Dear design team,

We run handling cells on raised platforms beside large machines. We need a six-axis industrial arm with its own stand, painted our orange. We would take 300 a year. We operate them ourselves and pay for every repair, so we want a sound middle-priced machine, not the cheapest.

The arm must carry 120 kg at a reach of 3,700 mm, measured to the wrist centre. The load's centre may lie 200 mm ahead of the tool face and 150 mm off its axis. The first three joints should reach 90°/s and the wrist joints 170°/s. Repeatability should be 0.1 mm.

The platform's edge lies 800 mm in front of the arm's centre. The wrist must get 1.5 m below the platform floor there, and the arm must also serve the full circle around it. Its foot stands 500 mm above the floor, level with our cable racks. Foot and connectors have 1.3 × 1.4 m. The platform carries 1,800 kg for arm, stand and torso. We fix with M24 resin anchors and lift with forks of 140 × 60 mm, 700 mm between centres. The halls are at 5 to 40 °C, and a separate cabinet supplies 400 V.

The tool face follows ISO 9409-1-125-6-M10. The usual load is our two-armed torso: 30 kg, 48 V, four M8 threads on a 152 mm square and one 7 mm lead. It must roll 180° either way with the lead connected.

If a drive runs away at full speed and load, the first three joints must still come to rest at the ends of their travel, and cheap parts should put the arm back to work. Our fitters must be able to change any motor on site, with the arm on its stand.

Regards,
Head of Operations

---

## Reaching over an edge

The load sits 200 mm ahead of the tool face, and work lies below the arm's own floor. The main choice is where the 3,700 mm comes from.

| Choice | Option | Result |
|---|---|---|
| Shoulder position | 350 mm ahead of A1, longer links | With the link arm 70° down, its rear edge crosses floor level at 350 + 1,090/tan 70° − 155 = 592 mm. It hits the platform. |
| | **750 mm ahead** | It crosses at 992 mm. |
| A2 support | drive alone | 9.8 kN m to hold, 7.0 rated |
| | steel spring | 8 kJ at about 0.2 kJ/kg needs 40 kg of wire, before any housing |
| | **gas and oil cylinder** | takes 4.1 kN m at level |
| Wrist motors | in the wrist | 30 kg moved 1.7 m outward adds 0.5 kN m at A2 and A3, and motor cables must cross turning joints |
| | **behind the elbow** | three concentric shafts, with coupled motion |
| A2 end stop | polyurethane only | 5.9 kJ in a 66 cm³ block is 89 J/cm³; it takes a few |
| | **buffer and folding steel tube** | takes the crash once, then is renewed |

So the column reaches 750 mm forward, the link arm is 1,350 mm long and the forearm 1,600 mm. The forearm line lies 41 mm above the elbow axis. Reach is 750 + 1,350 + √(1,600² + 41²) = 3,700 mm.

## What each joint must hold

At A2 the load alone gives 120 × 9.81 × 3.365 = 4.0 kN m. With the arm's estimated masses the total is about 9.8. At A3, load and wrist give 3.3, and the forearm an estimated 0.4. At A4 and A5 the load's lever is √(415² + 150²) = 441 mm.

| Joint | Static need, kN m | Reducer rating | Motor × ratio × 0.8 |
|---|---|---|---|
| A1 | none | 4.9 | 36 × 256.7 → 7.4 |
| A2 | 5.7 after balance | 7.0 | 36 × 267.4 → 7.7 |
| A3 | 3.7 | 4.4 | 36 × 252.6 → 7.3 |
| A4 | 0.52 from the load | 1.0 | 11 × 121.9 → 1.07 |
| A5 | 0.52 from the load | 1.0 | 11 × 125.3 → 1.10 |
| A6 | 0.18 from the load | 0.6 | 11 × 92 → 0.81 |

A1 only accelerates. At an estimated 5,100 kg m², rotor included, its rated torque gives 0.96 rad/s², so full speed takes 1.9 s.

One arcminute of play at A2 would be 0.9 mm at the tool face. I therefore buy preloaded cycloidal reducers with their own main bearings. The A1 unit is hollow, and the harness rises through an 80 mm sleeve.

## Balancing the shoulder

Two one-litre accumulators are charged to 100 bar and hold 0.2 l of spare oil. By the time the arm is level, the stroke has pushed in 0.36 l more, so the pressure is 2 × 100/1.44 = 139 bar. On the 1,810 mm² between the 60 mm bore and the 36 mm rod this pulls 25 kN. The lever is 163 mm, which gives 4.1 kN m. At 5 °C it falls to 3.9.

The barrel is thinnest under the manifold's circlip groove, at 4.5 mm. Even at 300 bar its inner face would see 30 × (34.5² + 30²)/(34.5² − 30²) = 216 MPa, under two thirds of the yield of S355. A burst disc opens at 340 bar.

## Driving the wrist from behind the elbow

Spur stages turn a 40 mm tube, a 25 mm tube and a 15 mm rod, one inside the other. Mitre gears pass the inner two motions round the A5 corner. The aluminium forearm grows more than the steel shafts, so each inner shaft is located only beside its mitre gear and floats elsewhere.

The extension tube is 190 mm across with a 9 mm wall. At its root 1.85 kN m over 221 cm³ gives 8 MPa at rest.

## Stopping a runaway

A1 turns 370°, which a fixed stop can't allow. A dog under the column pushes a trailing stop along a slot until a steel tube meets the end. At full speed the stretched arm brings ½ × 5,100 × 1.83² = 8.5 kJ, while tube and friction take an estimated 7.4.

At A2 the estimated inertia is 3,400 kg m², rotor included. At 101°/s that is 5.3 kJ, and the weight adds 0.6 during the overrun. A 30 × 3 mm tube folds by 42 mm at about 140 kN and takes 5.9 kJ. It must not fold under the drive itself: peak torque gives 17,500/0.254 = 69 kN, and the tube yields at 254 mm² × 335 = 85 kN. A3 has smaller tubes of 25 × 2.5 mm. All these crash sums take the drive's torque as cut by then. Left on, it would add up to 17.5 × 0.042/0.254 = 2.9 kJ at A2, so the safety controller must cut it before a joint meets its buffer; the speed and position at which it trips have to be worked out before release.

## Pieces at 300 a year

Sand casting suits the large hollow shapes at this volume: patterns are affordable, and cores form the cable ways and oil rooms. It asks for draft, even walls and stock on the seats. The castings are iron up to the elbow and aluminium beyond it, except for the slender wrist body.

| Pieces | Material | Process |
|---|---|---|
| Base, column, link arm, wrist body | ductile iron | sand cast, machined |
| Forearm, gear housing, extension, swing housing, dome | A356 | sand cast, machined |
| Motor plate, elbow and wrist covers | 6061-T6 | laser-cut, drilled; motor plate also milled |
| Pedestal | S235 | cut and welded |
| Cylinder barrel, cap, head | S355 | turned, welded |
| Manifold, cylinder eyes | S355 | plasma-cut, machined |
| Piston, gland | cast iron | turned |
| Drive shafts | 42CrMo4 | keyseated, ground |
| Pinions, wheels | 16MnCr5 | hobbed, case-hardened |
| A2 and A3 crush tubes | S355 | turned from normalised bar |
| Guide cover, bracket, hood | 5052-H32 | laser-cut; cover folded, hood rolled |
| Guide rail, carriage | 6063-T6 | sawn extrusion |

The pedestal is a 25 mm plate on four I-legs. The legs' webs and flanges weigh 78 kg; a closed box of 12 mm plate would put 200 kg in their place. At rest the stretched arm tips with about 15 kN m, roughly 10 kN on the worst of eight anchors. A crash at A2 brings 140 × 0.254 = 36 kN m at the shoulder and an estimated 55 to 60 at the floor, so the anchors need about four times that grip.

Motors with brakes and resolvers, reducers, mitre gears, bearings, seals and accumulators are bought.

## Harness and the torso's lead

Power and resolver cables loop above the column. Those of A3 to A6 run on through the link arm and under the forearm to the motors. None crosses the wrist inside. The torso's lead runs under a guide cover to a cord grip, then hangs in a free loop of 1,400 mm. The controller keeps A4 and A6 together within ±270° while it is connected.

## Building and mending it

The base and A1 reducer go under the column, and this turret on to the pedestal. Link arm and forearm follow, then harness and main motors. Motor plate, gear housing and shafts slide into the forearm as one unit. The bench-built wrist and the counterbalance follow, and junction box, cable guide and torso come last.

Each motor leaves with its pinion: A1 upward through the column's open top, the wrist motors rearward. The brakes are in the motors, so the arm must be propped before A2 or A3 is opened, and the tool before a wrist motor comes out.

## Verdicts

| Target | Verdict |
|---|---|
| 120 kg at 3,700 mm, offset load | met on estimated masses; A2 uses 5.9 of 7.0 kN m at 5 °C, A3 3.7 of 4.4 |
| 90 and 170°/s | met: at least 101 and 190 |
| 0.1 mm repeatability | to be tested |
| 1.5 m below floor, edge at 800 mm | met: 1.78 m; about 180 mm clear of the edge |
| Full circle | met: ±185° |
| Foot 500 mm up; 1.3 × 1.4 m | met: 500; 1.10 × 1.20 m with connectors |
| 1,800 kg | 1,555 kg estimated; to be weighed |
| Anchors, forks | eight 26 mm holes for M24; openings 161 × 98 mm, 705 mm apart: met; the anchors' grip in a crash is to be checked |
| 5 to 40 °C | A2 holds 5.9 kN m at 5 °C; hot running to be tested |
| 400 V, tool face, torso joint | met: 400 V motors; six M10 on a 125 mm circle, 160 mm outside, 80 mm bore; four M8 on a 152 mm square, fed with 48 V |
| Orange | met for the castings from the column to the wrist; base, motors, counterbalance and cable guide are black and the stand is grey: missed there, so all but the bought motors must be painted orange too before release; may the motors stay black? |
| Torso roll ±180° | ±270° allowed; loop to be tested |
| Runaway stops | A1 missed with the arm stretched: it takes 7.4 of 8.5 kJ. To be crush-tested, with the drive's torque cut: A2 takes 5.9 of 5.9, A3 3.3 of 3.0. Renewing a tube on site is to be tried |
| Motor change on site | provided for; to be tried |
| Middle price | not costed; pieces and assembly must be priced for 300 a year before release |

The A1 stop falls short by about 1.1 kJ and needs a stronger tube before release. The A2 tube has no margin beyond its rubber buffer's small share. It too must be made stronger and crush-tested. It will then load the column's stop block, the link arm's stop rib and the anchors harder, so these must be checked for its new folding force before release. A crash may also bring the forearm's stop rib close to yield at its root, so the root must be thickened before release, and the arm is inspected before it runs again. The model doesn't have any of these changes yet: it still has the weaker A1 and A2 tubes, the thinner rib root and the black and grey parts, and it lacks the safety controller's trip speed and position. The fast wrist gears need their flanks honed after hardening, which must be bought in.

design.py (build123d, millimetres) builds the pieces and their assembly, and ends with product, the parts list, where each made piece names the folder of its shop programs. Its other words: bodies: what moves as one, the first standing still; joins: how the copies of a body hold; joints: a tree, each at 0 in the pose drawn; stops: copies that meet at the end of a range; loops: pins that close a linkage; couples: gears, screws, belts and cables; followers: pushed along until they touch; cables: drawn only; order: each copy with the way it comes from, and how far; show: about six seconds of the product at work; stands: false if it is held, hung or bolted down; mounted: what a wall, door or bench holds; pushed: stays until it is moved on; yearly: how many are made in a year; spec: the ratings, loads, sizes and flows of such a product; drives: what moves each axis; tools: tool points with their payload. Part 1 of 6:

FILE: design.py
"""Shelf-mounted six-axis arm, 120 kg at 3,700 mm, on a welded pedestal, carrying a two-armed torso."""

import math
from bisect import bisect
from collections import namedtuple
from functools import cache
from itertools import accumulate

from build123d import *


LEAD = 0.5  # lead-in chamfer of seats and shaft ends
Holes = namedtuple("Holes", "face points d depth pitch", defaults=[0])  # with a pitch they are tapped to that depth
Seat = namedtuple("Seat", "face d depth")  # a machined bore, from its face inward
Turned = namedtuple("Turned", "outside inside lead", defaults=[(), LEAD])  # (diameter, length) steps from z = 0 up
Gear = namedtuple("Gear", "module teeth start end shift", defaults=[0])
Motor = namedtuple("Motor", "square flange length pilot bolt_r hole shaft_d shaft key cap_d plugs stator_d rotor_d")
Reducer = namedtuple("Reducer", "length carrier_r case_r case_from flange_r flange_from flange_to race_r plate_r front bore_r")
Cranks = namedtuple("Cranks", "count r d gear pins recess_r")
Key = namedtuple("Key", "w h length seat")  # seat: how deep it lies in its shaft
Clip = namedtuple("Clip", "d groove t slot band lug")  # DIN 471 on a shaft, DIN 472 in a bore

WAYS = {"+X": (1, 0, 0), "-X": (-1, 0, 0), "+Y": (0, 1, 0), "-Y": (0, -1, 0), "+Z": (0, 0, 1), "-Z": (0, 0, -1)}
PITCH = {3: 0.5, 4: 0.7, 5: 0.8, 6: 1, 8: 1.25, 10: 1.5, 12: 1.75, 16: 2, 20: 2.5, 24: 3}
CLEAR = {3: 3.4, 4: 4.5, 5: 5.5, 6: 6.6, 8: 9, 10: 11, 12: 13.5, 16: 17.5, 24: 25}
HEAD = {3: 5.5, 4: 7, 5: 8.5, 6: 10, 8: 13, 10: 16, 12: 18, 16: 24}  # ISO 4762
SOCKET = {3: 2.5, 4: 3, 5: 4, 6: 5, 8: 6, 10: 8, 12: 10, 16: 14}
ABOVE, BELOW = (Align.CENTER, Align.CENTER, Align.MIN), (Align.CENTER, Align.CENTER, Align.MAX)


def facing(way, x=0, y=0, z=0):
    """A face at that place which looks that way. Its first axis is x, or y if it looks along x."""
    return Plane((x, y, z), x_dir=WAYS["+Y" if "X" in way else "+X"], z_dir=WAYS[way])


def polar(r, angle):
    return r * math.cos(math.radians(angle)), r * math.sin(math.radians(angle))


def radial(r, z, angle=180):
    return Plane((*polar(r, angle), z), x_dir=(0, 0, 1), z_dir=(*polar(1, angle), 0))


def ring(count, r, start=0):
    return [polar(r, start + 360 * k / count) for k in range(count)]


def corners(u, v):
    return [(u, v), (-u, v), (-u, -v), (u, -v)]


def symmetric(half):
    return half + [(-u, *rest) for u, *rest in half[::-1]]


def length_of(piece):
    return sum(length for _, length in piece.outside)


def tapped(face, points, size, depth):
    return Holes(face, points, size, depth, PITCH[size])


def clear(face, points, size, depth):
    return Holes(face, points, CLEAR[size], depth)


def port(face, depth=16):
    return Holes(face, CENTRE, 18, depth, 1.5)  # M18 x 1.5, DIN 3852


def small_port(face, depth=10, points=None):
    return Holes(face, points or CENTRE, 10, depth, 1)  # M10 x 1, ISO 9974


CENTRE = [(0, 0)]
PLAY = 0.04  # taken off a spigot or shaft that slides into its seat; milled seats are gauged, and brought to H7 by the cutter's offset
GRIP = 0.01  # a journal or a hub's seat is so much over size (k5), and a bearing's seat or a hub's bore so much under (N7, N6)
FLOAT = 0.02  # play of an outer ring that must be free to shift (G6)
CLIPS = {
    "Circlip": Clip(15, 14.3, 1, 1.1, 2.2, 3.6), "Tube circlip": Clip(25, 23.9, 1.2, 1.3, 3, 4.4), "Manifold circlip": Clip(72, 69, 2.5, 2.65, 6.8, 8.2),
    "Mitre circlip": Clip(32, 33.7, 1.2, 1.3, 3.2, 5.4), "Neck circlip": Clip(47, 49.5, 1.75, 1.85, 4.4, 6.4),
}
ROD_CLIP, TUBE_CLIP, MANIFOLD_CLIP, MITRE_CLIP, NECK_CLIP = CLIPS.values()
BACKLASH = 0.06  # of a module, on each wheel
# Dowels go in pairs into holes of 8 H7, with a shank that is pressed in (p6) and a head that slides (f7). The second of each pair has a diamond head,
# whose two lands lie across the line between them: it holds against turning, and lets the holes' distance stray
DOWEL_D, DOWEL_SHANK, DOWEL_HEAD, DOWEL_LAND = 8, 9.8, 12.6, 2

# Axes. Each link's frame has x forward, y to the left and z up.
PEDESTAL_H = 500
SHOULDER_X, SHOULDER_Z = 750, 590
LINK_L = 1350
ELBOW_RISE = 41
FOREARM_L = 1600
FLANGE_X = 215
HEADING = 101
A1, A2, A3, A4, A5, A6 = 79, -67.7, 102.6, 8, -37, 2
RANGES = {"A1": (-185, 185), "A2": (-120, 70), "A3": (-120, 155), "A4": (-350, 350), "A5": (-122, 122), "A6": (-350, 350)}

# Servomotors and reducers, with their catalogue faces. A reducer's carrier face is z = 0.
M40_PLUG, M23_PLUG, RESOLVER_PLUG = (44, 55, 38), (28, 42, 23), (26, 42, 22)  # outside, length, and the socket that each goes over
PLUG_LAP, SOCKET_L = 12, 36
# A main motor's rotor is 143 long, so that its 36 N m ask 15 kPa of the air gap, which a shut motor gives for long
MAIN_MOTOR = Motor(square=192, flange=18, length=260, pilot=180, bolt_r=107.5, hole=14, shaft_d=32, shaft=36, key=(10, 12, 34), cap_d=136, plugs=(M40_PLUG, RESOLVER_PLUG), stator_d=162, rotor_d=104)
WRIST_MOTOR = Motor(square=126, flange=12, length=205, pilot=110, bolt_r=65, hole=9, shaft_d=22, shaft=56, key=(6, 24, 52), cap_d=84, plugs=(M23_PLUG, RESOLVER_PLUG), stator_d=96, rotor_d=56)
PILOT_H, AIR_GAP = 4, 1
A1_UNIT = Reducer(125, 175, 208, 6, 243, 44, 110, 186, 166, 40, 52)
A2_UNIT = Reducer(125, 160, 185, 12, 216, 25, 50, 172, 156, 56, 16)
A3_UNIT = Reducer(110, 122, 140, 14, 168, 28, 48, 130, 118, 38, 14)
A4_UNIT = Reducer(76, 78, 80, 22, 97, 22, 42, 73, 64, 34, 28)
A5_UNIT = Reducer(66, 58, 80, 3, 113, 20, 32, 73, 64, 18, 22)
A6_UNIT = Reducer(66, 70, 78, 14, 97, 14, 29, 72, 64, 26, 16)
A2_CRANKS = Cranks(3, 64.5, 36, Gear(1.5, 72, 22, 42, -0.3), 52, 123)
A3_CRANKS = Cranks(3, 51.25, 30, Gear(1.25, 68, 4, 24, -0.3), 52, 97)
A6_CRANKS = Cranks(2, 27, 12, Gear(1, 34, 3, 13), 40, 47)
A1_GEAR, A1_RATIO = Gear(2.5, 110, 128, 152, -0.3), 37.34
A4_RATIO, A5_RATIO = 59, 94
A1_CASE_RING, A1_CARRIER_RING = ring(18, 226), ring(16, 140, 11.25)
A2_CASE_RING, A2_CARRIER_RING = ring(32, 203), ring(12, 140, 15)
A3_CASE_RING, A3_CARRIER_RING = ring(24, 155, 7.5), ring(12, 107, 15)
A4_CASE_RING, A4_CARRIER_RING = ring(20, 89), ring(12, 69, 15)
A5_CASE_RING, A5_CARRIER_RING, DOME_RING = ring(16, 106.5, 11.25), ring(9, 49), ring(4, 90, 45)
A6_CASE_RING = ring(16, 88, 11.25)
A6_CARRIER_RING = [polar(56, 60 * k + side) for k in range(1, 6) for side in (21, 39)]

# Pedestal
PLATE_L, PLATE_W, PLATE_T = 1050, 1200, 25
LEG_R, LEG_DEPTH, LEG_WIDTH, LEG_WEB, LEG_FLANGE = 350, 300, 150, 8, 10  # IPE 300 welded from flat bar
LEG_H = PEDESTAL_H - PLATE_T
# Each foot is welded to the web and to both flanges, and its anchors stand next to the flanges, which take the uplift in their plane.
LEG_FOOT_HALF, LEG_FOOT_T, ANCHORS = LEG_DEPTH / 2 - LEG_FLANGE, 25, [(-38, 105, 26), (-38, -105, 26)]  # for the site's M24 resin anchors

# Base
FOOT_HALF, FOOT_FLAT, FOOT_T = 415, 180, 35
BASE_TOP, A1_Z, BASE_DECK = 244, 240, 205
BELL = [(300, 30), (250, 50, 60), (196, 170, 200), (193, BASE_TOP)]  # radius, height, corner radius
BELL_ROOM = [(300, 0), (236, 40, 60), (180, 166, 100), (177, BASE_DECK + 4, 8), (160, BASE_DECK + 4)]
DECK_LAND_R, DECK_LAND_W, DECK_RELIEF = 140, 30, (115, BASE_DECK + 4)  # under the carrier screws
TOWER_X, TOWER_HALF, TOWER_TOP, TOWER_R = -330, 170, 332, 249
BASE_BOLTS = corners(330, 205) + corners(275, 265)
BASE_PINS, PIN_HEAD, PIN_SHANK = [(0, 370), (0, -370)], (20, 22), (12, 12)  # DIN 6321, one round and one flat-sided; they stay in the pedestal
FORK_X, FORK_T, FORK_FOOT_T = 192, 25, 20
FORK_BOLTS = [(112, 335), (156, 335)]
FORK_FOOT = [(88, 296, 8), (234, 296, 8), (234, 374, 8), (88, 374, 8)]
FORK_FRAME = [(300, 55), (370, 55), (455, 96, 10), (455, 232, 10), (250, 232, 10), (250, 96, 10)]  # y, z
FORK_WINDOW = [(272, 112, 12), (433, 112, 12), (433, 210, 12), (272, 210, 12)]
BOX_Z, BOX_HALF_W, BOX_HALF_H, BOX_DEPTH, BOX_T, BOX_BEND = 187, 170, 146, 120, 2, 2
BOX_SCREWS, BOX_FACE_FROM = corners(140, 118), FOOT_T + 3
GASKET_T, GASKET_W, GASKET_GAP, PANEL_LAP = 3, 10, 2, 3  # the standoffs leave the gasket that gap
GROMMET_AT, GROMMET_D = (20, 53), 70
BOX_WINDOW = [(-118, -10, 20), (118, -10, 20), (118, 140, 20), (-118, 140, 20)]
TOWER_POCKET = [(-118, -82, 20), (118, -82, 20), (118, 30), (-118, 30)]
BASE_FACE, BOX_FACE = facing("+Z", z=FOOT_T), facing("-X", TOWER_X, 0, BOX_Z)
SLEEVE_Z = BASE_DECK + 6  # the cable sleeve's flange is screwed under the deck
BASE_SEATS = [Seat(facing("+Z", z=BASE_TOP), 2 * A1_UNIT.carrier_r, BASE_TOP - A1_Z), Seat(facing("+Z", z=A1_Z), 100, A1_Z - SLEEVE_Z)]
SLEEVE_SPOT, SLEEVE_HOLES = Holes(facing("-Z", z=BASE_DECK), CENTRE, 140, SLEEVE_Z - BASE_DECK), tapped(facing("-Z", z=SLEEVE_Z), ring(4, 60, 45), 6, 14)
DRAIN_PORT = port(facing("-Y", 0, -BELL[-1][0] - 1.5, 228), 14)  # at the bottom of the A1 oil room
DRAIN_WAY = Holes(DRAIN_PORT.face, CENTRE, 12.5, 146)
# A1 turns more than once round, so a dog under the column pushes a trailing stop along a slot in the tower, until one of its two buffers meets the slot's end.
A1_STOP_X, A1_RAIL, A1_NOSE = -280, (11, 68, 45), (41, 30, 64)  # sizes along x, y and z
A1_STOP_W, A1_STOP_TRAVEL, A1_STOP_PLAY, STOP_SLOT_R = A1_RAIL[0] + A1_NOSE[0], 60, 0.4, 6
A1_BUFFER_D, A1_BUFFER_BORE, A1_BUFFER_L, A1_BUFFER_SEAT, A1_BUFFER_X = 30, 24, 80, 5, 5
A1_BUFFER_SEATS = [Seat(facing(way, A1_BUFFER_X, side * A1_NOSE[1] / 2, A1_RAIL[2] - A1_BUFFER_D / 2), A1_BUFFER_D + 0.2, A1_BUFFER_SEAT) for way, side in (("+Y", 1), ("-Y", -1))]
DOG, DOG_Z = [(20, 252), (20, 275, 60), (16, 295)], TOWER_TOP + 3  # half width, radius, crown: its flanks roll on the nose like a tooth's
DOG_ROOT, DOG_ROOT_RISE, DOG_ROOT_H = [(62, 230), (24, 295, 8)], 4, 44  # it ties the dog to the column's ring
STOP_SLOT = (A1_STOP_W + A1_STOP_PLAY, A1_NOSE[1] + 2 * (A1_STOP_TRAVEL + A1_BUFFER_L - A1_BUFFER_SEAT), A1_RAIL[2] + A1_STOP_PLAY)
STOP_SLOT_FACE = facing("+Z", A1_STOP_X, 0, TOWER_TOP)
KEEPER = (32, 220, 16)
KEEPER_X = TOWER_X + KEEPER[0] / 2
KEEPER_HOLES = tapped(facing("+Z", TOWER_X + 12, 0, TOWER_TOP), [(0, y) for y in (-90, -60, -30, 30, 60, 90)], 12, 32)
BOLT_SEATS = Holes(BASE_FACE, BASE_BOLTS, 46, 2)
BASE_HOLES = clear(BASE_FACE.offset(-BOLT_SEATS.depth), BASE_BOLTS, 24, FOOT_T - BOLT_SEATS.depth)
BASE_PIN_HOLES = Holes(BASE_FACE, BASE_PINS, PIN_HEAD[0], FOOT_T)
FORK_HOLES = tapped(BASE_FACE, [p for bolt in FORK_BOLTS for p in corners(*bolt)], 16, FOOT_T)
A1_CARRIER_HOLES = clear(facing("+Z", z=A1_Z), A1_CARRIER_RING, 16, A1_Z - BASE_DECK)
BOX_HOLES = tapped(BOX_FACE, BOX_SCREWS, 6, 15)
BASE_EARTH_HOLE = tapped(BOX_FACE, [(-140, 0)], 6, 15)
BASE_CLAMP_HOLE = tapped(facing("+Z", -296, 55, 80), CENTRE, 6, 12)  # on the window's sill, where a key reaches it
BASE_WASHER = (36, 25.6, 2.5)

# Column. Rows: x, right, left, bottom, top, fullness above and below the shoulder's height.
COLUMN_ROWS = [
    (-256, -8, 8, 570, 602, 4, 4), (-250, -55, 55, 470, 655, 5, 4), (-235, -101, 101, 410, 676, 6, 4), (-200, -160, 160, 388, 682, 6, 4),
    (-145, -211, 211, 385, 683, 6, 4), (-70, -246, 246, 385, 684, 6, 4), (0, -256, 256, 385, 690, 6, 4), (100, -240, 254, 385, 712, 4.5, 4),
    (200, -205, 246, 385, 738, 3.6, 4), (385, -115, 232, 390, 772, 3.4, 4), (560, -70, 222, 392, 791, 3.8, 4), (680, -60, 216, 393, 790, 4.4, 4.4),
    (750, -60, 214, 394, 786, 4.6, 4.6), (817, -60, 212, 406, 774, 4.6, 4.6), (876, -60, 204, 440, 740, 4.4, 4.4), (920, -60, 190, 492, 688, 4, 4),
    (939, -60, 168, 539, 641, 4, 4), (946, -60, 140, 584, 596, 4, 4),
]
COLUMN_ROOM = [
    (-238, -30, 30, 520, 630, 4, 4), (-220, -95, 95, 425, 662, 5, 4), (-185, -155, 155, 402, 668, 6, 4), (-130, -203, 203, 399, 669, 6, 4),
    (-65, -232, 232, 399, 670, 6, 4), (0, -241, 241, 399, 676, 6, 4), (100, -225, 240, 399, 697, 4.5, 4), (200, -189, 232, 399, 723, 3.6, 4),
    (385, -99, 218, 404, 758, 3.4, 4), (560, -55, 208, 406, 777, 3.8, 4), (690, -45, 190, 425, 755, 4, 4),
]
RING_Z, DECK_Z = A1_Z + A1_UNIT.flange_to, 425
GEAR_ROOM_R, GEAR_ROOM_Z, SLEEVE_HOLE = 150, 398, 96
A1_MOTOR_X, A1_MOTOR_Z, MOTOR_PAD = 157.5, 535, 200
A2_CARRIER_Y, A2_FACE_Y, A2_MOTOR_Y, SWEEP_R = 25, 16, 70, 278
BOWL = [(165, 0, 138), (0, 0, 218)]  # circles that the open top wraps
COLLAR_WALL, COLLAR_TOP, COLLAR_RUN_OUT = 14, 672, (-20, -70, 250)
CREASE, CREASE_Y, CREASE_FALL = [(-300, 250), (170, 635, 500), (520, 850)], 240, 0.45  # x, z of the line along which the left flank falls away round the collar
WINDOW = [(0, 0, 162), (-130, 12, 138), (-275, 22, 40)]  # circles that the motor window wraps, from A2 back and down
COLUMN_PADS = [(660, 790, 812), (650, 810, 362)]  # x from, x to, face height
PAD_Y = (30, 104)
BOSS_FACE, BOSS_POINTS, BOSS_L = facing("+Y", 215, 252, 540), corners(47, 52), 36
FILLER_AT, FILLER_Z, FILLER_D = polar(246, 104), 408, 76
BALANCE_Y, EYE_W, PIVOT_X, PIVOT_Z, PIN_D, PIN_GRIP = -340, 38, -97, 725, 40, 60
PIVOT_FACE = facing("-Y", PIVOT_X, BALANCE_Y + EYE_W / 2, PIVOT_Z)
CABLE_WAY, CABLE_WAY_D = facing("+X", 470, -144, 540), 84
CLAMP_PAD_R, CLAMP_PAD_ANGLE, CLAMP_PAD_SPREAD, CLAMP_PAD_Z = 234, 146, (-6, 6), 712
CLAMP_PADS = [polar(CLAMP_PAD_R, CLAMP_PAD_ANGLE + side) for side in CLAMP_PAD_SPREAD]
PIVOT_WEB, PIVOT_POCKET, PIVOT_CORE_D = [(0, 0, 48), (-14, -160, 50), (70, -160, 50)], 96, 30
STOP_R, STOP_Y, A2_BUFFER = 252, -51, (50, 44, 30)  # a buffer's sizes: along the axis, along the radius, and thick
BUFFER_BACK = 5  # the steel plate or floor that a buffer's screw bears on
# Each A2 buffer meets a steel crush tube with a flange at both ends. The tube bears the drive's peak unharmed; in a crash it folds up by 42 mm and takes 5.9 kJ
A2_CRUSH_TUBE = Turned([(42, BUFFER_BACK), (30, 68), (42, 5)], [(0, BUFFER_BACK), (24, 73)])
# Both tubes stand on one wedge-shaped block, in a bay of the column's wall that leaves room for their folds
A2_TUBE_R, STOP_BLOCK_IN, STOP_BLOCK_OUT = 254, 23, 40  # the block's flanks reach so far in and out from a tube's axis
STOP_BAY_R, STOP_BAY_END_R, STOP_BAY_WALL, STOP_BLOCK_FILLET = 250, 50, 22, 6
MARK_GAP = 6  # the block's tip is stepped to let the link arm's mastering lug pass
A2_LUGS, RIB_WAIST = (35, 284), (240, 340)  # the ends of the link arm's stop rib, in degrees back from its centre line, and the radius and angle of its middle
A1_MOTOR_FACE, A2_MOTOR_FACE = facing("+Z", A1_MOTOR_X, 0, A1_MOTOR_Z), facing("+Y", SHOULDER_X, A2_MOTOR_Y, SHOULDER_Z)
A1_CASE_SEAT = Seat(facing("-Z", z=RING_Z), 2 * A1_UNIT.case_r, 17)
A1_SEAL_SEAT = Seat(facing("-Z", z=GEAR_ROOM_Z), 110, 13)
A1_MOTOR_SEAT, A2_MOTOR_SEAT = (Seat(face, MAIN_MOTOR.pilot, PILOT_H + 1) for face in (A1_MOTOR_FACE, A2_MOTOR_FACE))
A1_BEARING_Z, A1_BEARING_CORE_D = 436, 72
A1_BEARING_SEAT = Seat(facing("+Z", A1_MOTOR_X, 0, A1_BEARING_Z), 80.03, 21)  # G7: this bearing floats, and slides in with the motor
A1_PINION_WAY = Seat(facing("-Z", A1_MOTOR_X, 0, RING_Z + A1_CASE_SEAT.depth - 1), 79.5, A1_BEARING_Z - RING_Z - A1_CASE_SEAT.depth + 1)
A2_SEAL_SEAT = Seat(A2_MOTOR_FACE.offset(-PILOT_H - 1), 72, 26)
A2_CARRIER_SEAT = Seat(facing("-Y", SHOULDER_X, A2_FACE_Y, SHOULDER_Z), 2 * A2_UNIT.carrier_r, A2_CARRIER_Y - A2_FACE_Y)
A2_DATUM = Seat(facing("-Y", SHOULDER_X, A2_MOTOR_Y - 36, SHOULDER_Z), 64, 36)  # bored with the carrier's seat; the motor's seat is trued from it
MAIN_BOLTS, WRIST_BOLTS = ring(4, MAIN_MOTOR.bolt_r, 45), ring(4, WRIST_MOTOR.bolt_r, 45)
A1_CASE_HOLES = tapped(A1_CASE_SEAT.face, A1_CASE_RING, 16, 28)
A1_MOTOR_HOLES, A2_MOTOR_HOLES = (tapped(face, MAIN_BOLTS, 12, 21) for face in (A1_MOTOR_FACE, A2_MOTOR_FACE))
A2_CARRIER_HOLES = clear(A2_CARRIER_SEAT.face.offset(-A2_CARRIER_SEAT.depth), A2_CARRIER_RING, 16, A2_MOTOR_Y - A2_CARRIER_Y)
BOSS_HOLES = tapped(BOSS_FACE, BOSS_POINTS, 12, 12)
CLAMP_PAD_HOLES = tapped(facing("+Z", z=CLAMP_PAD_Z), CLAMP_PADS, 6, 14)
DECK_CLAMP_HOLE = tapped(facing("+Z", 140, -120, DECK_Z), CENTRE, 6, 12)
COLUMN_DRAINS = clear(facing("+Z", 272, 0, DECK_Z), [(0, 72), (0, -72)], 6, 45)
COLUMN_TOOLING_HOLES = [clear(A2_CARRIER_SEAT.face, [(-200, v) for v in range(-100, 81, 36)], 6, 20), clear(PIVOT_FACE.offset(-PIVOT_POCKET), [(35, -30)], 6, 22)]
FILLER_PORT = port(Plane((*polar(246 + FILLER_D / 2 + 20, 104), 385), x_dir=(0, 0, 1), z_dir=(*polar(1, 104), 0)))
FILLER_WAY = Holes(FILLER_PORT.face, CENTRE, 14, 158)

# Link arm. Rows: x, outer face, inner ridge, half width.
LINK_ROWS = [
    (0, -286, -66, 192), (100, -302, -68, 198), (200, -338, -92, 188), (320, -354, -122, 170), (450, -356, -136, 154), (640, -348, -138, 142),
    (900, -326, -141, 136), (1150, -300, -151, 146), (1270, -294, -154, 158), (1350, -292, -156, 160),
]
LINK_FACETS = [(0, 0, 0), (0.13, 0.76, 30), (0.42, 1, 12), (0.76, 1, 12), (0.975, 0.66, 24), (1, 0, 0)]  # share of thickness, share of half width, radius
LINK_WALL = 15
SHOULDER_FACE_Y = A2_CARRIER_Y - A2_UNIT.flange_to
SHOULDER_HUB = [(228, 0), (228, -38, 8), (208, -46, 10), (204, -225, 70), (168, -270)]  # radius, depth from the face
SHOULDER_ROOM = [(188, -12), (188, -80, 10)]
SHOULDER_CUP = [(186, -95, 12), (186, -215, 40), (160, -255), (160, -330)]
SHOULDER_SLANT = [(40, -300), (-260, -140), (-260, -400), (40, -400)]  # x, y
A3_CARRIER_Y = -100
ELBOW_FACE_Y = A3_CARRIER_Y - A3_UNIT.flange_to
ELBOW_HUB = [(173, 0), (173, -140, 20), (158, -154)]
ELBOW_COVER_Y, ELBOW_COVER_D, ELBOW_WAY_D = -230, 292, 244
CRANK_ANGLE = 76
CRANK_PIN = polar(170, CRANK_ANGLE)  # x, z
# At both ends of A2 the counterbalance pulls across the hub's wall, so a rib inside the hub ties the crank boss to the floor and to the far wall
CRANK_RIB = [(192, -90), (192, -215), (142, -264), (20, -160, 200), (-192, -125), (-192, -90)]  # radius, depth from the face
CRANK_RIB_T, CRANK_RIB_DRAFT, CRANK_RIB_FILLET = 20, 1, 6
MARK_LUG, MARK_LUG_Y, MARK = 226, -82, [(195, -28), (250, -9, 4), (250, 9, 4), (195, 28)]
# Each A3 buffer is a steel crush tube, as at A2. It bears the drive's peak unharmed; in a crash it folds up by 34 mm and takes 3.3 kJ
A3_STOP_R, A3_STOP_Y, A3_BUFFER = 205, -135, Turned([(36, BUFFER_BACK), (25, 56), (36, 5)], [(0, BUFFER_BACK), (20, 61)])
A3_RIB_ROOT_Y, A3_RIB_LAND_Y, A3_RIB_BACK_Y = -24, -108, -66  # one rib carries both buffers; a land joins it to the hub, and the wall is filled in behind it
A3_RIB_Y, A3_RIB_IN_R, A3_RIB_OUT_R, A3_RIB_FILLET, A3_LAND_BACK = -154, 185, 235, 6, 20  # the land ends so far behind the buffers' tips
A3_DOG_FACE, A3_DOG_L, A3_DOG_T, A3_DOG_HALF = facing("+Y", LINK_L - A3_STOP_R, -124), 50, 59, 7  # cast on the link arm, with radial flanks so many degrees off its middle
A2_CASE_SEAT = Seat(facing("+Y", y=SHOULDER_FACE_Y), 2 * A2_UNIT.case_r, 12)
A3_CASE_SEAT = Seat(facing("+Y", LINK_L, ELBOW_FACE_Y), 2 * A3_UNIT.case_r, 12)
ELBOW_COVER_SEAT = Seat(facing("-Y", LINK_L, ELBOW_COVER_Y - 4), ELBOW_COVER_D, 4)
CRANK_SEAT = Seat(facing("-Y", CRANK_PIN[0], BALANCE_Y + EYE_W / 2, CRANK_PIN[1]), PIN_D, PIN_GRIP + 2)
PIVOT_SEAT = Seat(PIVOT_FACE, PIN_D, PIN_GRIP + 2)
PIN_COLLAR_D, PIN_COLLAR_T = 48, 4  # sunk in its boss
CRANK_RECESS, PIVOT_RECESS = (Seat(seat.face, PIN_COLLAR_D + 2, PIN_COLLAR_T) for seat in (CRANK_SEAT, PIVOT_SEAT))
A2_CASE_HOLES = tapped(A2_CASE_SEAT.face, A2_CASE_RING, 12, 24)
A3_CASE_HOLES = tapped(A3_CASE_SEAT.face, A3_CASE_RING, 10, 23)
ELBOW_COVER_HOLES = tapped(facing("-Y", LINK_L, ELBOW_COVER_Y), ring(6, 134, 195), 6, 10)
LINK_CLAMP_HOLE = tapped(facing("-Y", 130, -156, -35), CENTRE, 6, 12)
LINK_CABLE_WAY = facing("-Y", LINK_L - 172, -330)
LINK_TOOLING_HOLES = [clear(A3_DOG_FACE, [(12, 0)], 6, 61), clear(facing("+Y", y=STOP_Y + A2_BUFFER[0] / 2), [polar(248, 62)], 6, A2_BUFFER[0])]
A2_OIL_PORT = port(facing("-Y", -120, SHOULDER_FACE_Y + SHOULDER_CUP[0][1]), 15)

# Forearm, in the frame of the A4 line. Rows as for the column, about z = 0.
ARM_ROWS = [
    (-157, -110, 112, -204, 208, 3, 3), (-100, -110, 112, -200, 196, 3, 3), (0, -110, 112, -162, 166, 2.8, 2.8), (150, -110, 110, -116, 130, 2.4, 2.2),
    (400, -108, 108, -108, 110, 2, 2), (620, -108, 108, -108, 108, 2, 2), (830, -106, 106, -106, 106, 2, 2),
]
ARM_WALL, ARM_REAR, ARM_FRONT, ARM_FLANGE_R, ARM_FLANGE_T, ARM_REAR_T = 10, -157, 850, 115, 28, 20
A3_MOTOR_Y, A3_HUB_R, A3_HUB_Y, A3_WALL_Y, NOTCH_HALF = 64, 138, -112, -68, 104
A3_WEB_Y, A3_BOSS_Y = -86, -56
ARM_POSTS, POST_TOP = (200, 700), 188
LOWER_MOTOR_Z, UPPER_MOTOR_R, UPPER_MOTOR_ANGLE = -138, 105, 52
UPPER_MOTOR_Y, UPPER_MOTOR_Z = polar(UPPER_MOTOR_R, UPPER_MOTOR_ANGLE)
REAR_WAY = [(0, 0, 98), (0, LOWER_MOTOR_Z, 52)]
BULKHEAD_X, BULKHEAD_T = -122, 12  # it closes the oil room of the three spur stages
A4_SEAL_SEAT, A4_SHAFT_WAY = (Seat(facing("-X", BULKHEAD_X), d, depth) for d, depth in ((62, 8), (54, BULKHEAD_T)))
ARM_DRAIN_PORT = port(facing("-Z", ARM_REAR + 24, 0, -204), 17)
A3_MOTOR_FACE, ARM_REAR_FACE = facing("+Y", 0, A3_MOTOR_Y, -ELBOW_RISE), facing("-X", ARM_REAR)
A3_MOTOR_SEAT = Seat(A3_MOTOR_FACE, MAIN_MOTOR.pilot, PILOT_H + 1)
A3_CARRIER_SEAT = Seat(facing("-Y", 0, A3_HUB_Y, -ELBOW_RISE), 2 * A3_UNIT.carrier_r, A3_CARRIER_Y - A3_HUB_Y)
A3_SEAL_SEAT = Seat(facing("-Y", 0, A3_CARRIER_Y, -ELBOW_RISE), 40, 26)
A3_DATUM = Seat(A3_SEAL_SEAT.face, 35, A3_WALL_Y - A3_CARRIER_Y)  # as for A2
ARM_FRONT_SEAT = Seat(facing("+X", ARM_FRONT), 180, 8)
A3_MOTOR_HOLES = tapped(A3_MOTOR_FACE, MAIN_BOLTS, 12, 21)
A3_CARRIER_HOLES = tapped(A3_SEAL_SEAT.face, A3_CARRIER_RING, 12, 33)
EXTENSION_RING = ring(24, 104, 7.5)
ARM_FRONT_HOLES = tapped(ARM_FRONT_SEAT.face, EXTENSION_RING, 8, 18)
PLATE_SCREWS, TOP_SCREWS, HOUSING_SCREWS = [(88, -104), (-88, -104), (98, -52), (-98, -52)], [(42, 176), (-42, 176)], [(92, 58), (-92, 58)]  # y, z
ARM_REAR_HOLES = tapped(ARM_REAR_FACE, [(y, -z) for y, z in PLATE_SCREWS + TOP_SCREWS], 8, 18)
# A pair of dowels on each side of the motor plate lines it up with the forearm and the gear housing. Back to back between the holes' floors, none can wander
PLATE_DOWELS = [(86, 96), (-86, 96)]
ARM_DOWEL_HOLES = Holes(ARM_REAR_FACE, [(y, -z) for y, z in PLATE_DOWELS], DOWEL_D, 13)
POST_SCREWS = [(x, y) for x in ARM_POSTS for y in (-20, 20)]
POST_HOLES = tapped(facing("+Z", z=POST_TOP), POST_SCREWS, 8, 18)
ARM_TOOLING_HOLES = clear(facing("-Y", y=-45), [(x, POST_TOP - 36) for x in ARM_POSTS], 8, 90)
SIDE_BOSS_HOLES = tapped(facing("+Y", y=118), [(250, 0), (450, 0)], 8, 12)
SIDE_CLAMP_HOLE = tapped(SIDE_BOSS_HOLES.face, [(128, 0)], 6, 12)
BELLY_CLAMP_HOLE = tapped(facing("-Z", 335, 0, -120), CENTRE, 6, 12)

# Motor plate and gear housing. Sections: x, then corners (y, z, radius) of the left half.
MOTOR_PLATE_T, HOUSING_REAR, HOUSING_WALL = 20, -320, 18
HOUSING_FRONT = ARM_REAR - MOTOR_PLATE_T
MOTOR_PLATE = [(78, -204, 40), (111, -90, 200), (111, 110, 160), (70, 208, 55)]
HOUSING_SECTIONS = [
    (HOUSING_FRONT, [(50, -72, 40), (111, -5, 60), (111, 116, 70), (70, 206, 45)]),
    (-240, [(50, -72, 40), (122, 8, 55), (122, 136, 50), (66, 206, 40)]),
    (HOUSING_REAR, [(50, -72, 40), (130, 18, 20), (130, 150, 18), (62, 162, 100)]),
]
HOUSING_ROOM = [(0, 0, 65), (UPPER_MOTOR_Y, UPPER_MOTOR_Z, 51), (-UPPER_MOTOR_Y, UPPER_MOTOR_Z, 51)]
HOUSING_ROOM_L = 46
LOWER_MOTOR_FACE = facing("-X", HOUSING_FRONT, 0, LOWER_MOTOR_Z)
UPPER_MOTOR_FACES = [facing("-X", HOUSING_REAR, side * UPPER_MOTOR_Y, UPPER_MOTOR_Z) for side in (1, -1)]
LOWER_MOTOR_SEAT = Seat(LOWER_MOTOR_FACE, WRIST_MOTOR.pilot, MOTOR_PLATE_T)
UPPER_MOTOR_SEATS = [Seat(face, WRIST_MOTOR.pilot, HOUSING_WALL) for face in UPPER_MOTOR_FACES]
TUBE_BEARING_SEAT, TUBE_WAY_D = Seat(facing("+X", ARM_REAR), 80 - GRIP, 16), 72
RETAINER_SIDE, RETAINER_T, RETAINER_RING = 90, 3, ring(4, 49, 45)  # it clamps the bearing that locates the A4 shaft
PLATE_OIL_WAYS = ring(4, 56)
ROD_BEARING_SEAT = Seat(facing("-X", HOUSING_REAR), 47 + FLOAT, HOUSING_WALL)
HOUSING_HOLES = tapped(facing("+X", HOUSING_FRONT), HOUSING_SCREWS, 8, 17)
HOUSING_DOWEL_HOLES = ARM_DOWEL_HOLES._replace(face=HOUSING_HOLES.face, points=PLATE_DOWELS)
HOUSING_LUG_T = 65
HOUSING_PORT = port(facing("-Y", -215, -120, 60), 18)  # filler of the spur stages' oil room
HOUSING_OIL_WAY = Holes(HOUSING_PORT.face, CENTRE, 14, 60)

# Extension tube, along its own z from the forearm's face
EXTENSION_L, EXTENSION_R, EXTENSION_WALL, EXTENSION_FLANGE, EXTENSION_NOSE, EXTENSION_SPIGOT = 428, 95, 9, 20, 24, 6
A4_X = ARM_FRONT + EXTENSION_L + A4_UNIT.flange_to
A4_CASE_SEAT = Seat(facing("+Z", z=EXTENSION_L), 2 * A4_UNIT.case_r, EXTENSION_NOSE)
A4_CASE_HOLES = tapped(A4_CASE_SEAT.face, A4_CASE_RING, 6, 17)
EXTENSION_HOLES = clear(facing("-Z"), EXTENSION_RING, 8, EXTENSION_FLANGE)
# A bulkhead with a lip seal closes the oil room of the A4 reducer, which holds 0.4 l
EXTENSION_BULKHEAD_Z, EXTENSION_PORT_Z, EXTENSION_PORT_R, EXTENSION_PORT_ANGLE = 374, 388, 94.5, 35
EXTENSION_SEAL_SEAT, EXTENSION_SHAFT_WAY = (seat._replace(face=facing("+Z", z=EXTENSION_BULKHEAD_Z)) for seat in (A4_SEAL_SEAT, A4_SHAFT_WAY))
EXTENSION_PORTS = [port(radial(EXTENSION_PORT_R, EXTENSION_PORT_Z, EXTENSION_PORT_ANGLE + side)) for side in (0, 180)]  # filler and drain
EXTENSION_PORT_SPOTS = [Holes(holes.face.offset(3), CENTRE, 26, 3) for holes in EXTENSION_PORTS]  # their sealing faces

# Wrist body and swing housing, about the wrist centre
NECK_X = A4_X - FOREARM_L
NECK_FLANGE_R, NECK_FLANGE_T, NECK_RIM, NECK_ROOM_R, HEAD_R, HEAD_HALF, HEAD_ROOM_R = 84, 18, 4, 42, 59, 56, 38
NECK = [(60, NECK_X + NECK_FLANGE_T), (55, -190, 300), (49, -60, 300), (49, 0)]  # radius, x
A4_CARRIER_SEAT = Seat(facing("-X", NECK_X - NECK_RIM), 2 * A4_UNIT.carrier_r, NECK_RIM)
NECK_SEAT, NOSE_SEAT = Seat(facing("-X", NECK_X), 96, 19), Seat(facing("-X", -90), 80, 30)
MITRE_ROOM = Seat(facing("+Y", y=HEAD_HALF), 81, 30)  # bored round the A5 mitre gear
A5_PILOT_SEAT = Seat(facing("+Y", y=HEAD_HALF), 82, 6)
CARTRIDGE_D, CARTRIDGE_L, CROSS_X, CARTRIDGE_RING = 46, 20, 92, ring(3, 28.5)
CHEEK_STEP = 8  # the second cartridge seats so much further out, in the solid of the cheek
CARTRIDGE_SEATS = [Seat(facing("-Y", 0, -HEAD_HALF), CARTRIDGE_D, CARTRIDGE_L), Seat(facing("-Y", CROSS_X, -HEAD_HALF - CHEEK_STEP), CARTRIDGE_D, 38)]
CARTRIDGE_HOLES = [tapped(seat.face, CARTRIDGE_RING, 5, 10) for seat in CARTRIDGE_SEATS]
A4_CARRIER_HOLES = clear(NECK_SEAT.face, A4_CARRIER_RING, 8, NECK_FLANGE_T)
A5_CARRIER_HOLES = tapped(A5_PILOT_SEAT.face, A5_CARRIER_RING, 8, 17)
A5_DOWEL_HOLES = Holes(A5_PILOT_SEAT.face, [polar(49, 100), polar(49, -100)], DOWEL_D, 14)  # the screws' grip passes 2,000 N m, and the dowels the rest of the peak
NECK_PORTS = [small_port(facing("+Z", -240, 0, 57), 16), small_port(facing("+Y", -240, 57), 16)]
NECK_SPOTS = [Holes(holes.face.offset(3), CENTRE, 16, 3) for holes in NECK_PORTS]
CHEEK_IN, LEFT_CHEEK_Y, RIGHT_CHEEK_Y, CHEEK_R = 59, HEAD_HALF + A5_UNIT.flange_from, -98, 116
A6_X = FLANGE_X - 18
NOSE_X = A6_X - A6_UNIT.flange_to
NOSE_ROWS = [(10, -94, 74, -112, 112, 4, 4), (70, -95, 86, -110, 110, 3.2, 3.2), (125, -96, 96, -100, 100, 2.3, 2.3), (NOSE_X, -97, 97, -97, 97, 2, 2)]
RIGHT_CHEEK = [(CROSS_X, 0, 64), (-8, 0, 86)]  # circles that the oval cheek and its cover wrap
GEAR_POCKET, POCKET_Y = [(CROSS_X, 0, 51), (0, 0, 56)], -74
NECK_SWEEP, BRIDGE_WALL = (99, 160, 113), 5  # the hollows that take the neck at the ends of its swing, and the wall behind them
A5_CASE_SEAT = Seat(facing("+Y", y=LEFT_CHEEK_Y), 2 * A5_UNIT.case_r, 34)
A6_CASE_SEAT = Seat(facing("+X", NOSE_X), 2 * A6_UNIT.case_r, 12)
CHEEK_SEAL_SEAT = Seat(facing("-Y", y=POCKET_Y), 90, -POCKET_Y - CHEEK_IN)
A5_CASE_HOLES = tapped(A5_CASE_SEAT.face, A5_CASE_RING, 6, LEFT_CHEEK_Y - CHEEK_IN)
A6_CASE_HOLES = tapped(A6_CASE_SEAT.face, A6_CASE_RING, 6, 17)
SWING_PORT = small_port(facing("+Y", 138, 65, -66))
SWING_SPOT, SWING_OIL_WAY = Holes(SWING_PORT.face.offset(18), CENTRE, 16, 18), Holes(SWING_PORT.face, CENTRE, 8, 30)
WRIST_COVER_SCREWS = [(x, side * z) for x, z in ((-72, 40), (0, 76), (72, 61), (130, 43)) for side in (1, -1)]
WRIST_COVER_HOLES = tapped(facing("-Y", y=RIGHT_CHEEK_Y), WRIST_COVER_SCREWS, 5, 10)
WRIST_COVER_T = 8
DOME_Y = HEAD_HALF + A5_UNIT.flange_to
DOME, DOME_ROOM = [(100, 0), (99, 44, 34), (30, 62, 60), (0, 62)], [(83, 0), (82, 41, 5), (56, 45), (0, 46)]  # radius, height
DOME_SCREW_GRIP = 22

# Pinions and wheels, all. A main pinion's z runs from its sleeve to its teeth.
SLEEVE_D, SLEEVE_L, SLEEVE_GAP, SLEEVE_BORE = 50, 42, 6, [(MAIN_MOTOR.shaft_d, 30), (40, 6)]  # the keyway runs out into the relief
A1_JOURNAL_Z = 95  # a ball bearing carries the A1 pinion, a hob's run-out away from its teeth
A1_PINION, A1_PINION_TEETH = Turned([(SLEEVE_D, SLEEVE_L), (56, A1_JOURNAL_Z - SLEEVE_L), (50 + GRIP, 16), (34, 24), (46.5, 27)], SLEEVE_BORE), Gear(2.5, 16, 135, 162, 0.3)
A2_PINION, A2_PINION_TEETH = Turned([(SLEEVE_D, SLEEVE_L), (17.5, 17), (24.9, 24)], SLEEVE_BORE), Gear(1.5, 14, 59, 83, 0.3)
A3_PINION, A3_PINION_TEETH = Turned([(SLEEVE_D, SLEEVE_L), (25, 104), (14.5, 14), (20.75, 24)], SLEEVE_BORE), Gear(1.25, 14, 160, 184, 0.3)
WRIST_PINION, WRIST_PINION_TEETH, WRIST_PINION_Z = Turned([(94, 14), (40, 20)], [(WRIST_MOTOR.shaft_d, 34)]), Gear(2, 45, 0, 14), {"A4": 51, "A5": 55, "A6": 21}
A4_WHEEL, A4_WHEEL_TEETH, A4_WHEEL_X = Turned([(50 + GRIP, 16), (56, 17), (190, 14)], [(40 - GRIP, 47)]), Gear(2, 93, 33, 47), ARM_REAR - TUBE_BEARING_SEAT.depth
A5_WHEEL, A5_WHEEL_TEETH, A5_WHEEL_X = Turned([(124, 14), (40, 28)], [(37 + FLOAT, 8), (33, 1), (25 - GRIP, 33)]), Gear(2, 60, 0, 14), -279
A6_WHEEL, A6_WHEEL_TEETH, A6_WHEEL_X = Turned([(25 + GRIP, 12), (30, 4), (124, 14), (28, 6), (25 + GRIP, 7)], [(15 - GRIP, 43)]), Gear(2, 60, 16, 30), -315
CROSS_GEAR, CROSS_GEAR_TEETH, CROSS_GEAR_Z = Turned([(24, 7), (96, 14)], [(15 - GRIP, 21)]), Gear(2, 46, 7, 21), 72
A6_PINION, A6_PINION_TEETH = Turned([(15 + GRIP, 76), (17.4, 2), (22, 12)]), Gear(1, 20, 78, 90)
# The wrist's wheels and mitres are shrunk on, 0.02 tight: that alone carries three times their peak torque, so the keys don't work in their seats.
# The tubes take low keys (DIN 6885-3), sunk by half their height. Only the A4 tube slides, in its reducer, on a long key that bears 25 MPa.
KEYS = {"Parallel key": Key(5, 5, 18, 3), "Tube key": Key(8, 5, 25, 2.5), "Sliding key": Key(8, 5, 56, 2.5)}
ROD_KEY, TUBE_KEY, SLIDING_KEY = KEYS.values()
KEY_GAP = 0.3  # over a key's back
Mitre = namedtuple("Mitre", "module teeth face bore hub_d back nest key key_z screw_z clip", defaults=[None])  # z runs from the apex
LARGE_MITRE, SMALL_MITRE, MITRE_FRONT = Mitre(3, 24, 13, 25, 40, 64, (32, 38), TUBE_KEY, 51, 47), Mitre(2, 20, 8, 15, 28, 34, (20, 14), ROD_KEY, 24, 26), 13
TUBE_MITRE = LARGE_MITRE._replace(back=80, nest=(32 - GRIP, 45), key_z=66, screw_z=58, clip=MITRE_CLIP)  # its nest holds the rod's front bearing, in the wrist's oil
MITRES = {LARGE_MITRE: "Large mitre gear", TUBE_MITRE: "Tube mitre gear", SMALL_MITRE: "Small mitre gear"}
SHIM_T, LARGE_SHIMS, SMALL_SHIMS = 1, 3, 2
LARGE_SHIM, SMALL_SHIM = (35, 25.06, SHIM_T), (21, 15.06, SHIM_T)  # DIN 988
MOTOR_KEY_TOP, MOTOR_KEY_HUB = 2.7, 3

# Concentric drive shafts: outside, bore, rear x, front x, keys and their x, the fits (x, length), the x where circlips bear, and the seats bored in the front end
# The gaps between them are open to the oil of the spur stages, and sealed at the front.
# The A5 tube and the A6 rod are each located both ways by the bearing next to their mitre, between a shoulder and circlips. Their other bearings float,
# because the aluminium arm grows 0.7 more than they do when it is warm.
Shaft = namedtuple("Shaft", "d bore rear front keys fits clips seats", defaults=[()])
SHAFT_PLAY, SHAFT_LEAD, SHAFT_LEAD_L = 0.02, 0.3, 1.5  # between the fits they are ground to g6; the slender lead-in is for seals and bushes
NECK_SPIGOT, NECK_BEARING_W, TUBE_END_X, ROD_END_X = 4, 12, FOREARM_L - TUBE_MITRE.nest[1] - 3, FOREARM_L - MITRE_FRONT
NECK_BEARINGS_X = (A4_X - NECK_SPIGOT, FOREARM_L - TUBE_MITRE.back - LARGE_SHIMS * SHIM_T - NECK_BEARING_W)
ROD_BEARING_X, TUBE_REAR_X = FOREARM_L - TUBE_MITRE.nest[1], -270
A4_SHAFT = Shaft(40, 30, A4_WHEEL_X, A4_X - 10, [(TUBE_KEY, -141), (SLIDING_KEY, A4_X - 46)], [(A4_WHEEL_X, A4_WHEEL.inside[0][1])], [], [(32, 5)])
A5_SHAFT = Shaft(
    25, 17, TUBE_REAR_X, TUBE_END_X, [(TUBE_KEY, -253), (TUBE_KEY, FOREARM_L - TUBE_MITRE.key_z)],
    [(TUBE_REAR_X, A5_WHEEL.inside[2][1]), (NECK_BEARINGS_X[0], NECK_BEARING_W), (NECK_BEARINGS_X[1], TUBE_END_X - NECK_BEARINGS_X[1])], [(TUBE_CLIP, x) for x in NECK_BEARINGS_X], [(21, 3)])
A6_SHAFT = Shaft(
    15, 0, A6_WHEEL_X, ROD_END_X, [(ROD_KEY, -294), (ROD_KEY, FOREARM_L - SMALL_MITRE.key_z)],
    [(A6_WHEEL_X, A6_WHEEL.inside[0][1]), (ROD_BEARING_X, ROD_END_X - ROD_BEARING_X)], [(ROD_CLIP, ROD_BEARING_X)])
# The steadying bushes are bonded, in plain sight, on the ground outside of the inner shaft, and have room for the scatter of the drawn bore.
TUBE_BUSH, TUBE_BUSHES = Turned([(A4_SHAFT.bore - 0.3, 20)], [(25.04, 20)]), (300, 800)
ROD_BUSH, ROD_BUSHES = Turned([(A5_SHAFT.bore - 0.25, 20)], [(15.04, 20)], 0.25), (170, 620, 1070)
# The neck cartridge is centred on the A4 carrier and screwed to it, and its nose lies in a bore of the wrist body, round the front bearing.
NECK_CARTRIDGE = Turned(
    [(2 * A4_UNIT.bore_r - PLAY, NECK_SPIGOT), (NECK_SEAT.d - 2, 12), (58, 183), (NOSE_SEAT.d - PLAY, 20)],
    [(47 + FLOAT, 14), (47 - GRIP, 7), (42, NECK_BEARINGS_X[1] - NECK_BEARINGS_X[0] - 21), (47 - GRIP, NECK_BEARING_W), (NECK_CLIP.groove, NECK_CLIP.slot), (47.2, 18 - NECK_CLIP.slot)])
NECK_RING = ring(4, 35, 45)
CROSS_CARTRIDGE = Turned([(CARTRIDGE_D - PLAY, CARTRIDGE_L), (70, 16)], [(32 - GRIP, 9), (28, 18), (32 - GRIP, 9)])
CHEEK_CARTRIDGE = CROSS_CARTRIDGE._replace(outside=[(CARTRIDGE_D - PLAY, CARTRIDGE_L + CHEEK_STEP), (70, 16 - CHEEK_STEP)])
CROSS_SHAFT = Turned([(15 + GRIP, 32), (19, 18), (15 + GRIP, 30), (ROD_CLIP.groove, ROD_CLIP.slot), (15 - PLAY / 2, 2.9)])
CROSS_KEYS = [(ROD_KEY, z) for z in (SMALL_MITRE.key_z, 82.5)]
CROSS_SCREW_GRIP = 10.5
SLEEVE_SPIGOT = (BASE_SEATS[1].d - PLAY, 3)
CABLE_SLEEVE = Turned([(136, 8), SLEEVE_SPIGOT, (95.2, 4), SLEEVE_SPIGOT, (90, 209)], [(80, 227)])
SNAP_RING_D, SNAP_RING_T, SNAP_RING_BACK = 36.7, 1.1, 3  # on the 6002 NR, from its end face
BEARINGS = {"6002": (15, 32, 9), "6002NR": (15, 32, 9), "6005": (25, 47, 12), "6805": (25, 37, 7), "6010": (50, 80, 16), "NNF5008": (PIN_D, 68, EYE_W)}
FLOATING = ("6005", "6805", "6010")
MITRE_CLIP_Z = TUBE_MITRE.nest[1] - BEARINGS["6002"][2]
SEALS = {  # DIN 3760
    "A1": (90, 110, 12), "A2": (SLEEVE_D, 72, 8), "A3": (25, 40, 7), "A4": (40, A4_SEAL_SEAT.d, 7), "A5": (70, 90, 10),
    "Extension": (40, EXTENSION_SEAL_SEAT.d, 7), "Neck": (25, 47, 7), "Outer tube": (25, 32, 4), "Inner tube": (15, 21, 3),
}

# Counterbalance, along x from its rear pivot. Two accumulators of 1 l are charged with nitrogen to 100 bar at 20 C and hold 0.2 l of spare oil; the stroke adds 0.6 l.
# With nitrogen as a real gas, the oil stands at 112 bar when the link arm is upright and at 174 bar when it is lowest: 230 after a fast stroke, and 272 if it starts from 55 C.
CHARGE_BAR, WORKING_BAR, BURST_BAR, VESSEL_BAR = 100, 300, 340, 350
EYE_R, EYE_T, EYE_TAIL, STUD_D, STUD_PITCH, STUD_L = 55, 36, 80, 24, 2, 30
BARREL_D, BARREL_BORE, BARREL_FROM, BARREL_TO, ROD_D, ROD_L = 76, 60, 92, 530, 36, 448  # the piston stays 25 clear of both welds
# The cap is welded right through, in a V of 60 degrees that its spigot backs. The bead is ground flush with the manifold's seat, so that the manifold passes over it.
BARREL_SEAT_D, WELD_ROOT_D = MANIFOLD_CLIP.d - PLAY, BARREL_BORE + 2
WELD_BEVEL = (BARREL_SEAT_D - WELD_ROOT_D) / 2 * math.tan(math.radians(30))
CYLINDER_CAP = Turned([(STUD_D, STUD_L - 5), (21, 5), (BARREL_SEAT_D, 12), (BARREL_BORE - 0.2, 6)])
CYLINDER_HEAD, HEAD_X = Turned([(140, 56)], [(BARREL_D + 0.2, 10), (BARREL_BORE + 2, 16), (BARREL_BORE + 4, 30)]), BARREL_TO - 10
GLAND = Turned([(BARREL_BORE + 4 - PLAY, 10), (59.2, 4), (BARREL_BORE + 4 - PLAY, 16), (110, 16)], [(ROD_D + 0.08, 22), (46, 7), (ROD_D + 0.08, 10), (45, 7)])
PISTON_D = BARREL_BORE - 0.4  # only its guide band and its seal touch the bore
PISTON = Turned([(PISTON_D, 6), (57, 10), (PISTON_D, 8), (50, 7), (PISTON_D, 7)], [(STUD_D, 38)])
GUIDE_BAND = (BARREL_BORE - 0.06, PISTON.outside[1][0], 9.7)
PISTON_SEAL = (PISTON.outside[3][0], BARREL_BORE, PISTON.outside[3][1])
PISTON_ROD = Turned([(STUD_D, 33), (21, 5), (ROD_D, ROD_L), (21, 5), (STUD_D, STUD_L - 5)])
# The eye's bearing slides on by hand (g6). The journal is shorter than its inner ring, which the bolt therefore clamps against the collar
BALANCE_PIN = Turned([(PIN_D + 0.06, PIN_GRIP - PIN_COLLAR_T), (PIN_COLLAR_D, PIN_COLLAR_T), (PIN_D - FLOAT, EYE_W - 0.5)])
PIN_WASHER = (72, 22, 6)  # ISO 7094 M20: wider than the eye's bore, it keeps the eye on its pin
GLAND_RING = ring(6, 45)
MANIFOLD_X, MANIFOLD_T, MANIFOLD_TOP, OIL_Z, OIL_D, LOBE_Y, PIPE_D, PIPE_SEAT = 151, 48, 90, 54, 8, -110, 14, 12
MANIFOLD = [(50, MANIFOLD_TOP, 8), (-135, MANIFOLD_TOP, 8), (-135, 24, 8), (-50, 24, 20), (-50, -50, 45), (50, -50, 45)]
# The manifold is faced on both sides, for its seals, and lies between a shoulder of the barrel and a circlip, which takes the oil pipe's thrust of 4.6 kN.
CYLINDER_BARREL = Turned(
    [(BARREL_SEAT_D, MANIFOLD_X - MANIFOLD_CLIP.t - BARREL_FROM), (MANIFOLD_CLIP.groove, MANIFOLD_CLIP.slot), (BARREL_SEAT_D, MANIFOLD_T + MANIFOLD_CLIP.t - MANIFOLD_CLIP.slot), (BARREL_D, BARREL_TO - MANIFOLD_X - MANIFOLD_T)],
    [(BARREL_BORE, BARREL_TO - BARREL_FROM)], 0)
ACCUMULATOR = [(9, -12), (9, 0), (18, 0), (18, 10), (63, 10, 42), (63, 162, 50), (11, 164), (11, 182, 3)]

# Tool flange: ISO 9409-1-125-6-M10, 160 h8 outside, with a centring bore of 80 H7
TOOL_FLANGE, FLANGE_RIM = Turned([(160, 8), (152, 6), (160, 8)], [(2 * A6_UNIT.carrier_r, 4), (0, 10), (80, 8)]), 4
TOOL_RING, TOOL_DOWEL, FLANGE_SCREW_GRIP = ring(6, 62.5), [polar(62.5, 30)], 9
ADAPTER_HALF, ADAPTER_T, ADAPTER_GRIP, TORSO_SCREWS = 88, 20, 9, corners(76, 76)

# Mastering. The gauge is screwed into a seat of one link, and its probe finds the drilled notch in the next: A1 at -30 degrees, A2 at -90,
# A3 at 90 and the wrist at 0. For A6 it stands on a bracket in the two holes of the swing housing's pad. Plugs keep the seats clean
A1_GAUGE_R, A2_GAUGE_R, A3_GAUGE_R, A4_GAUGE_AT, A5_GAUGE_X = 275, 222, 218, polar(92, 189), -76
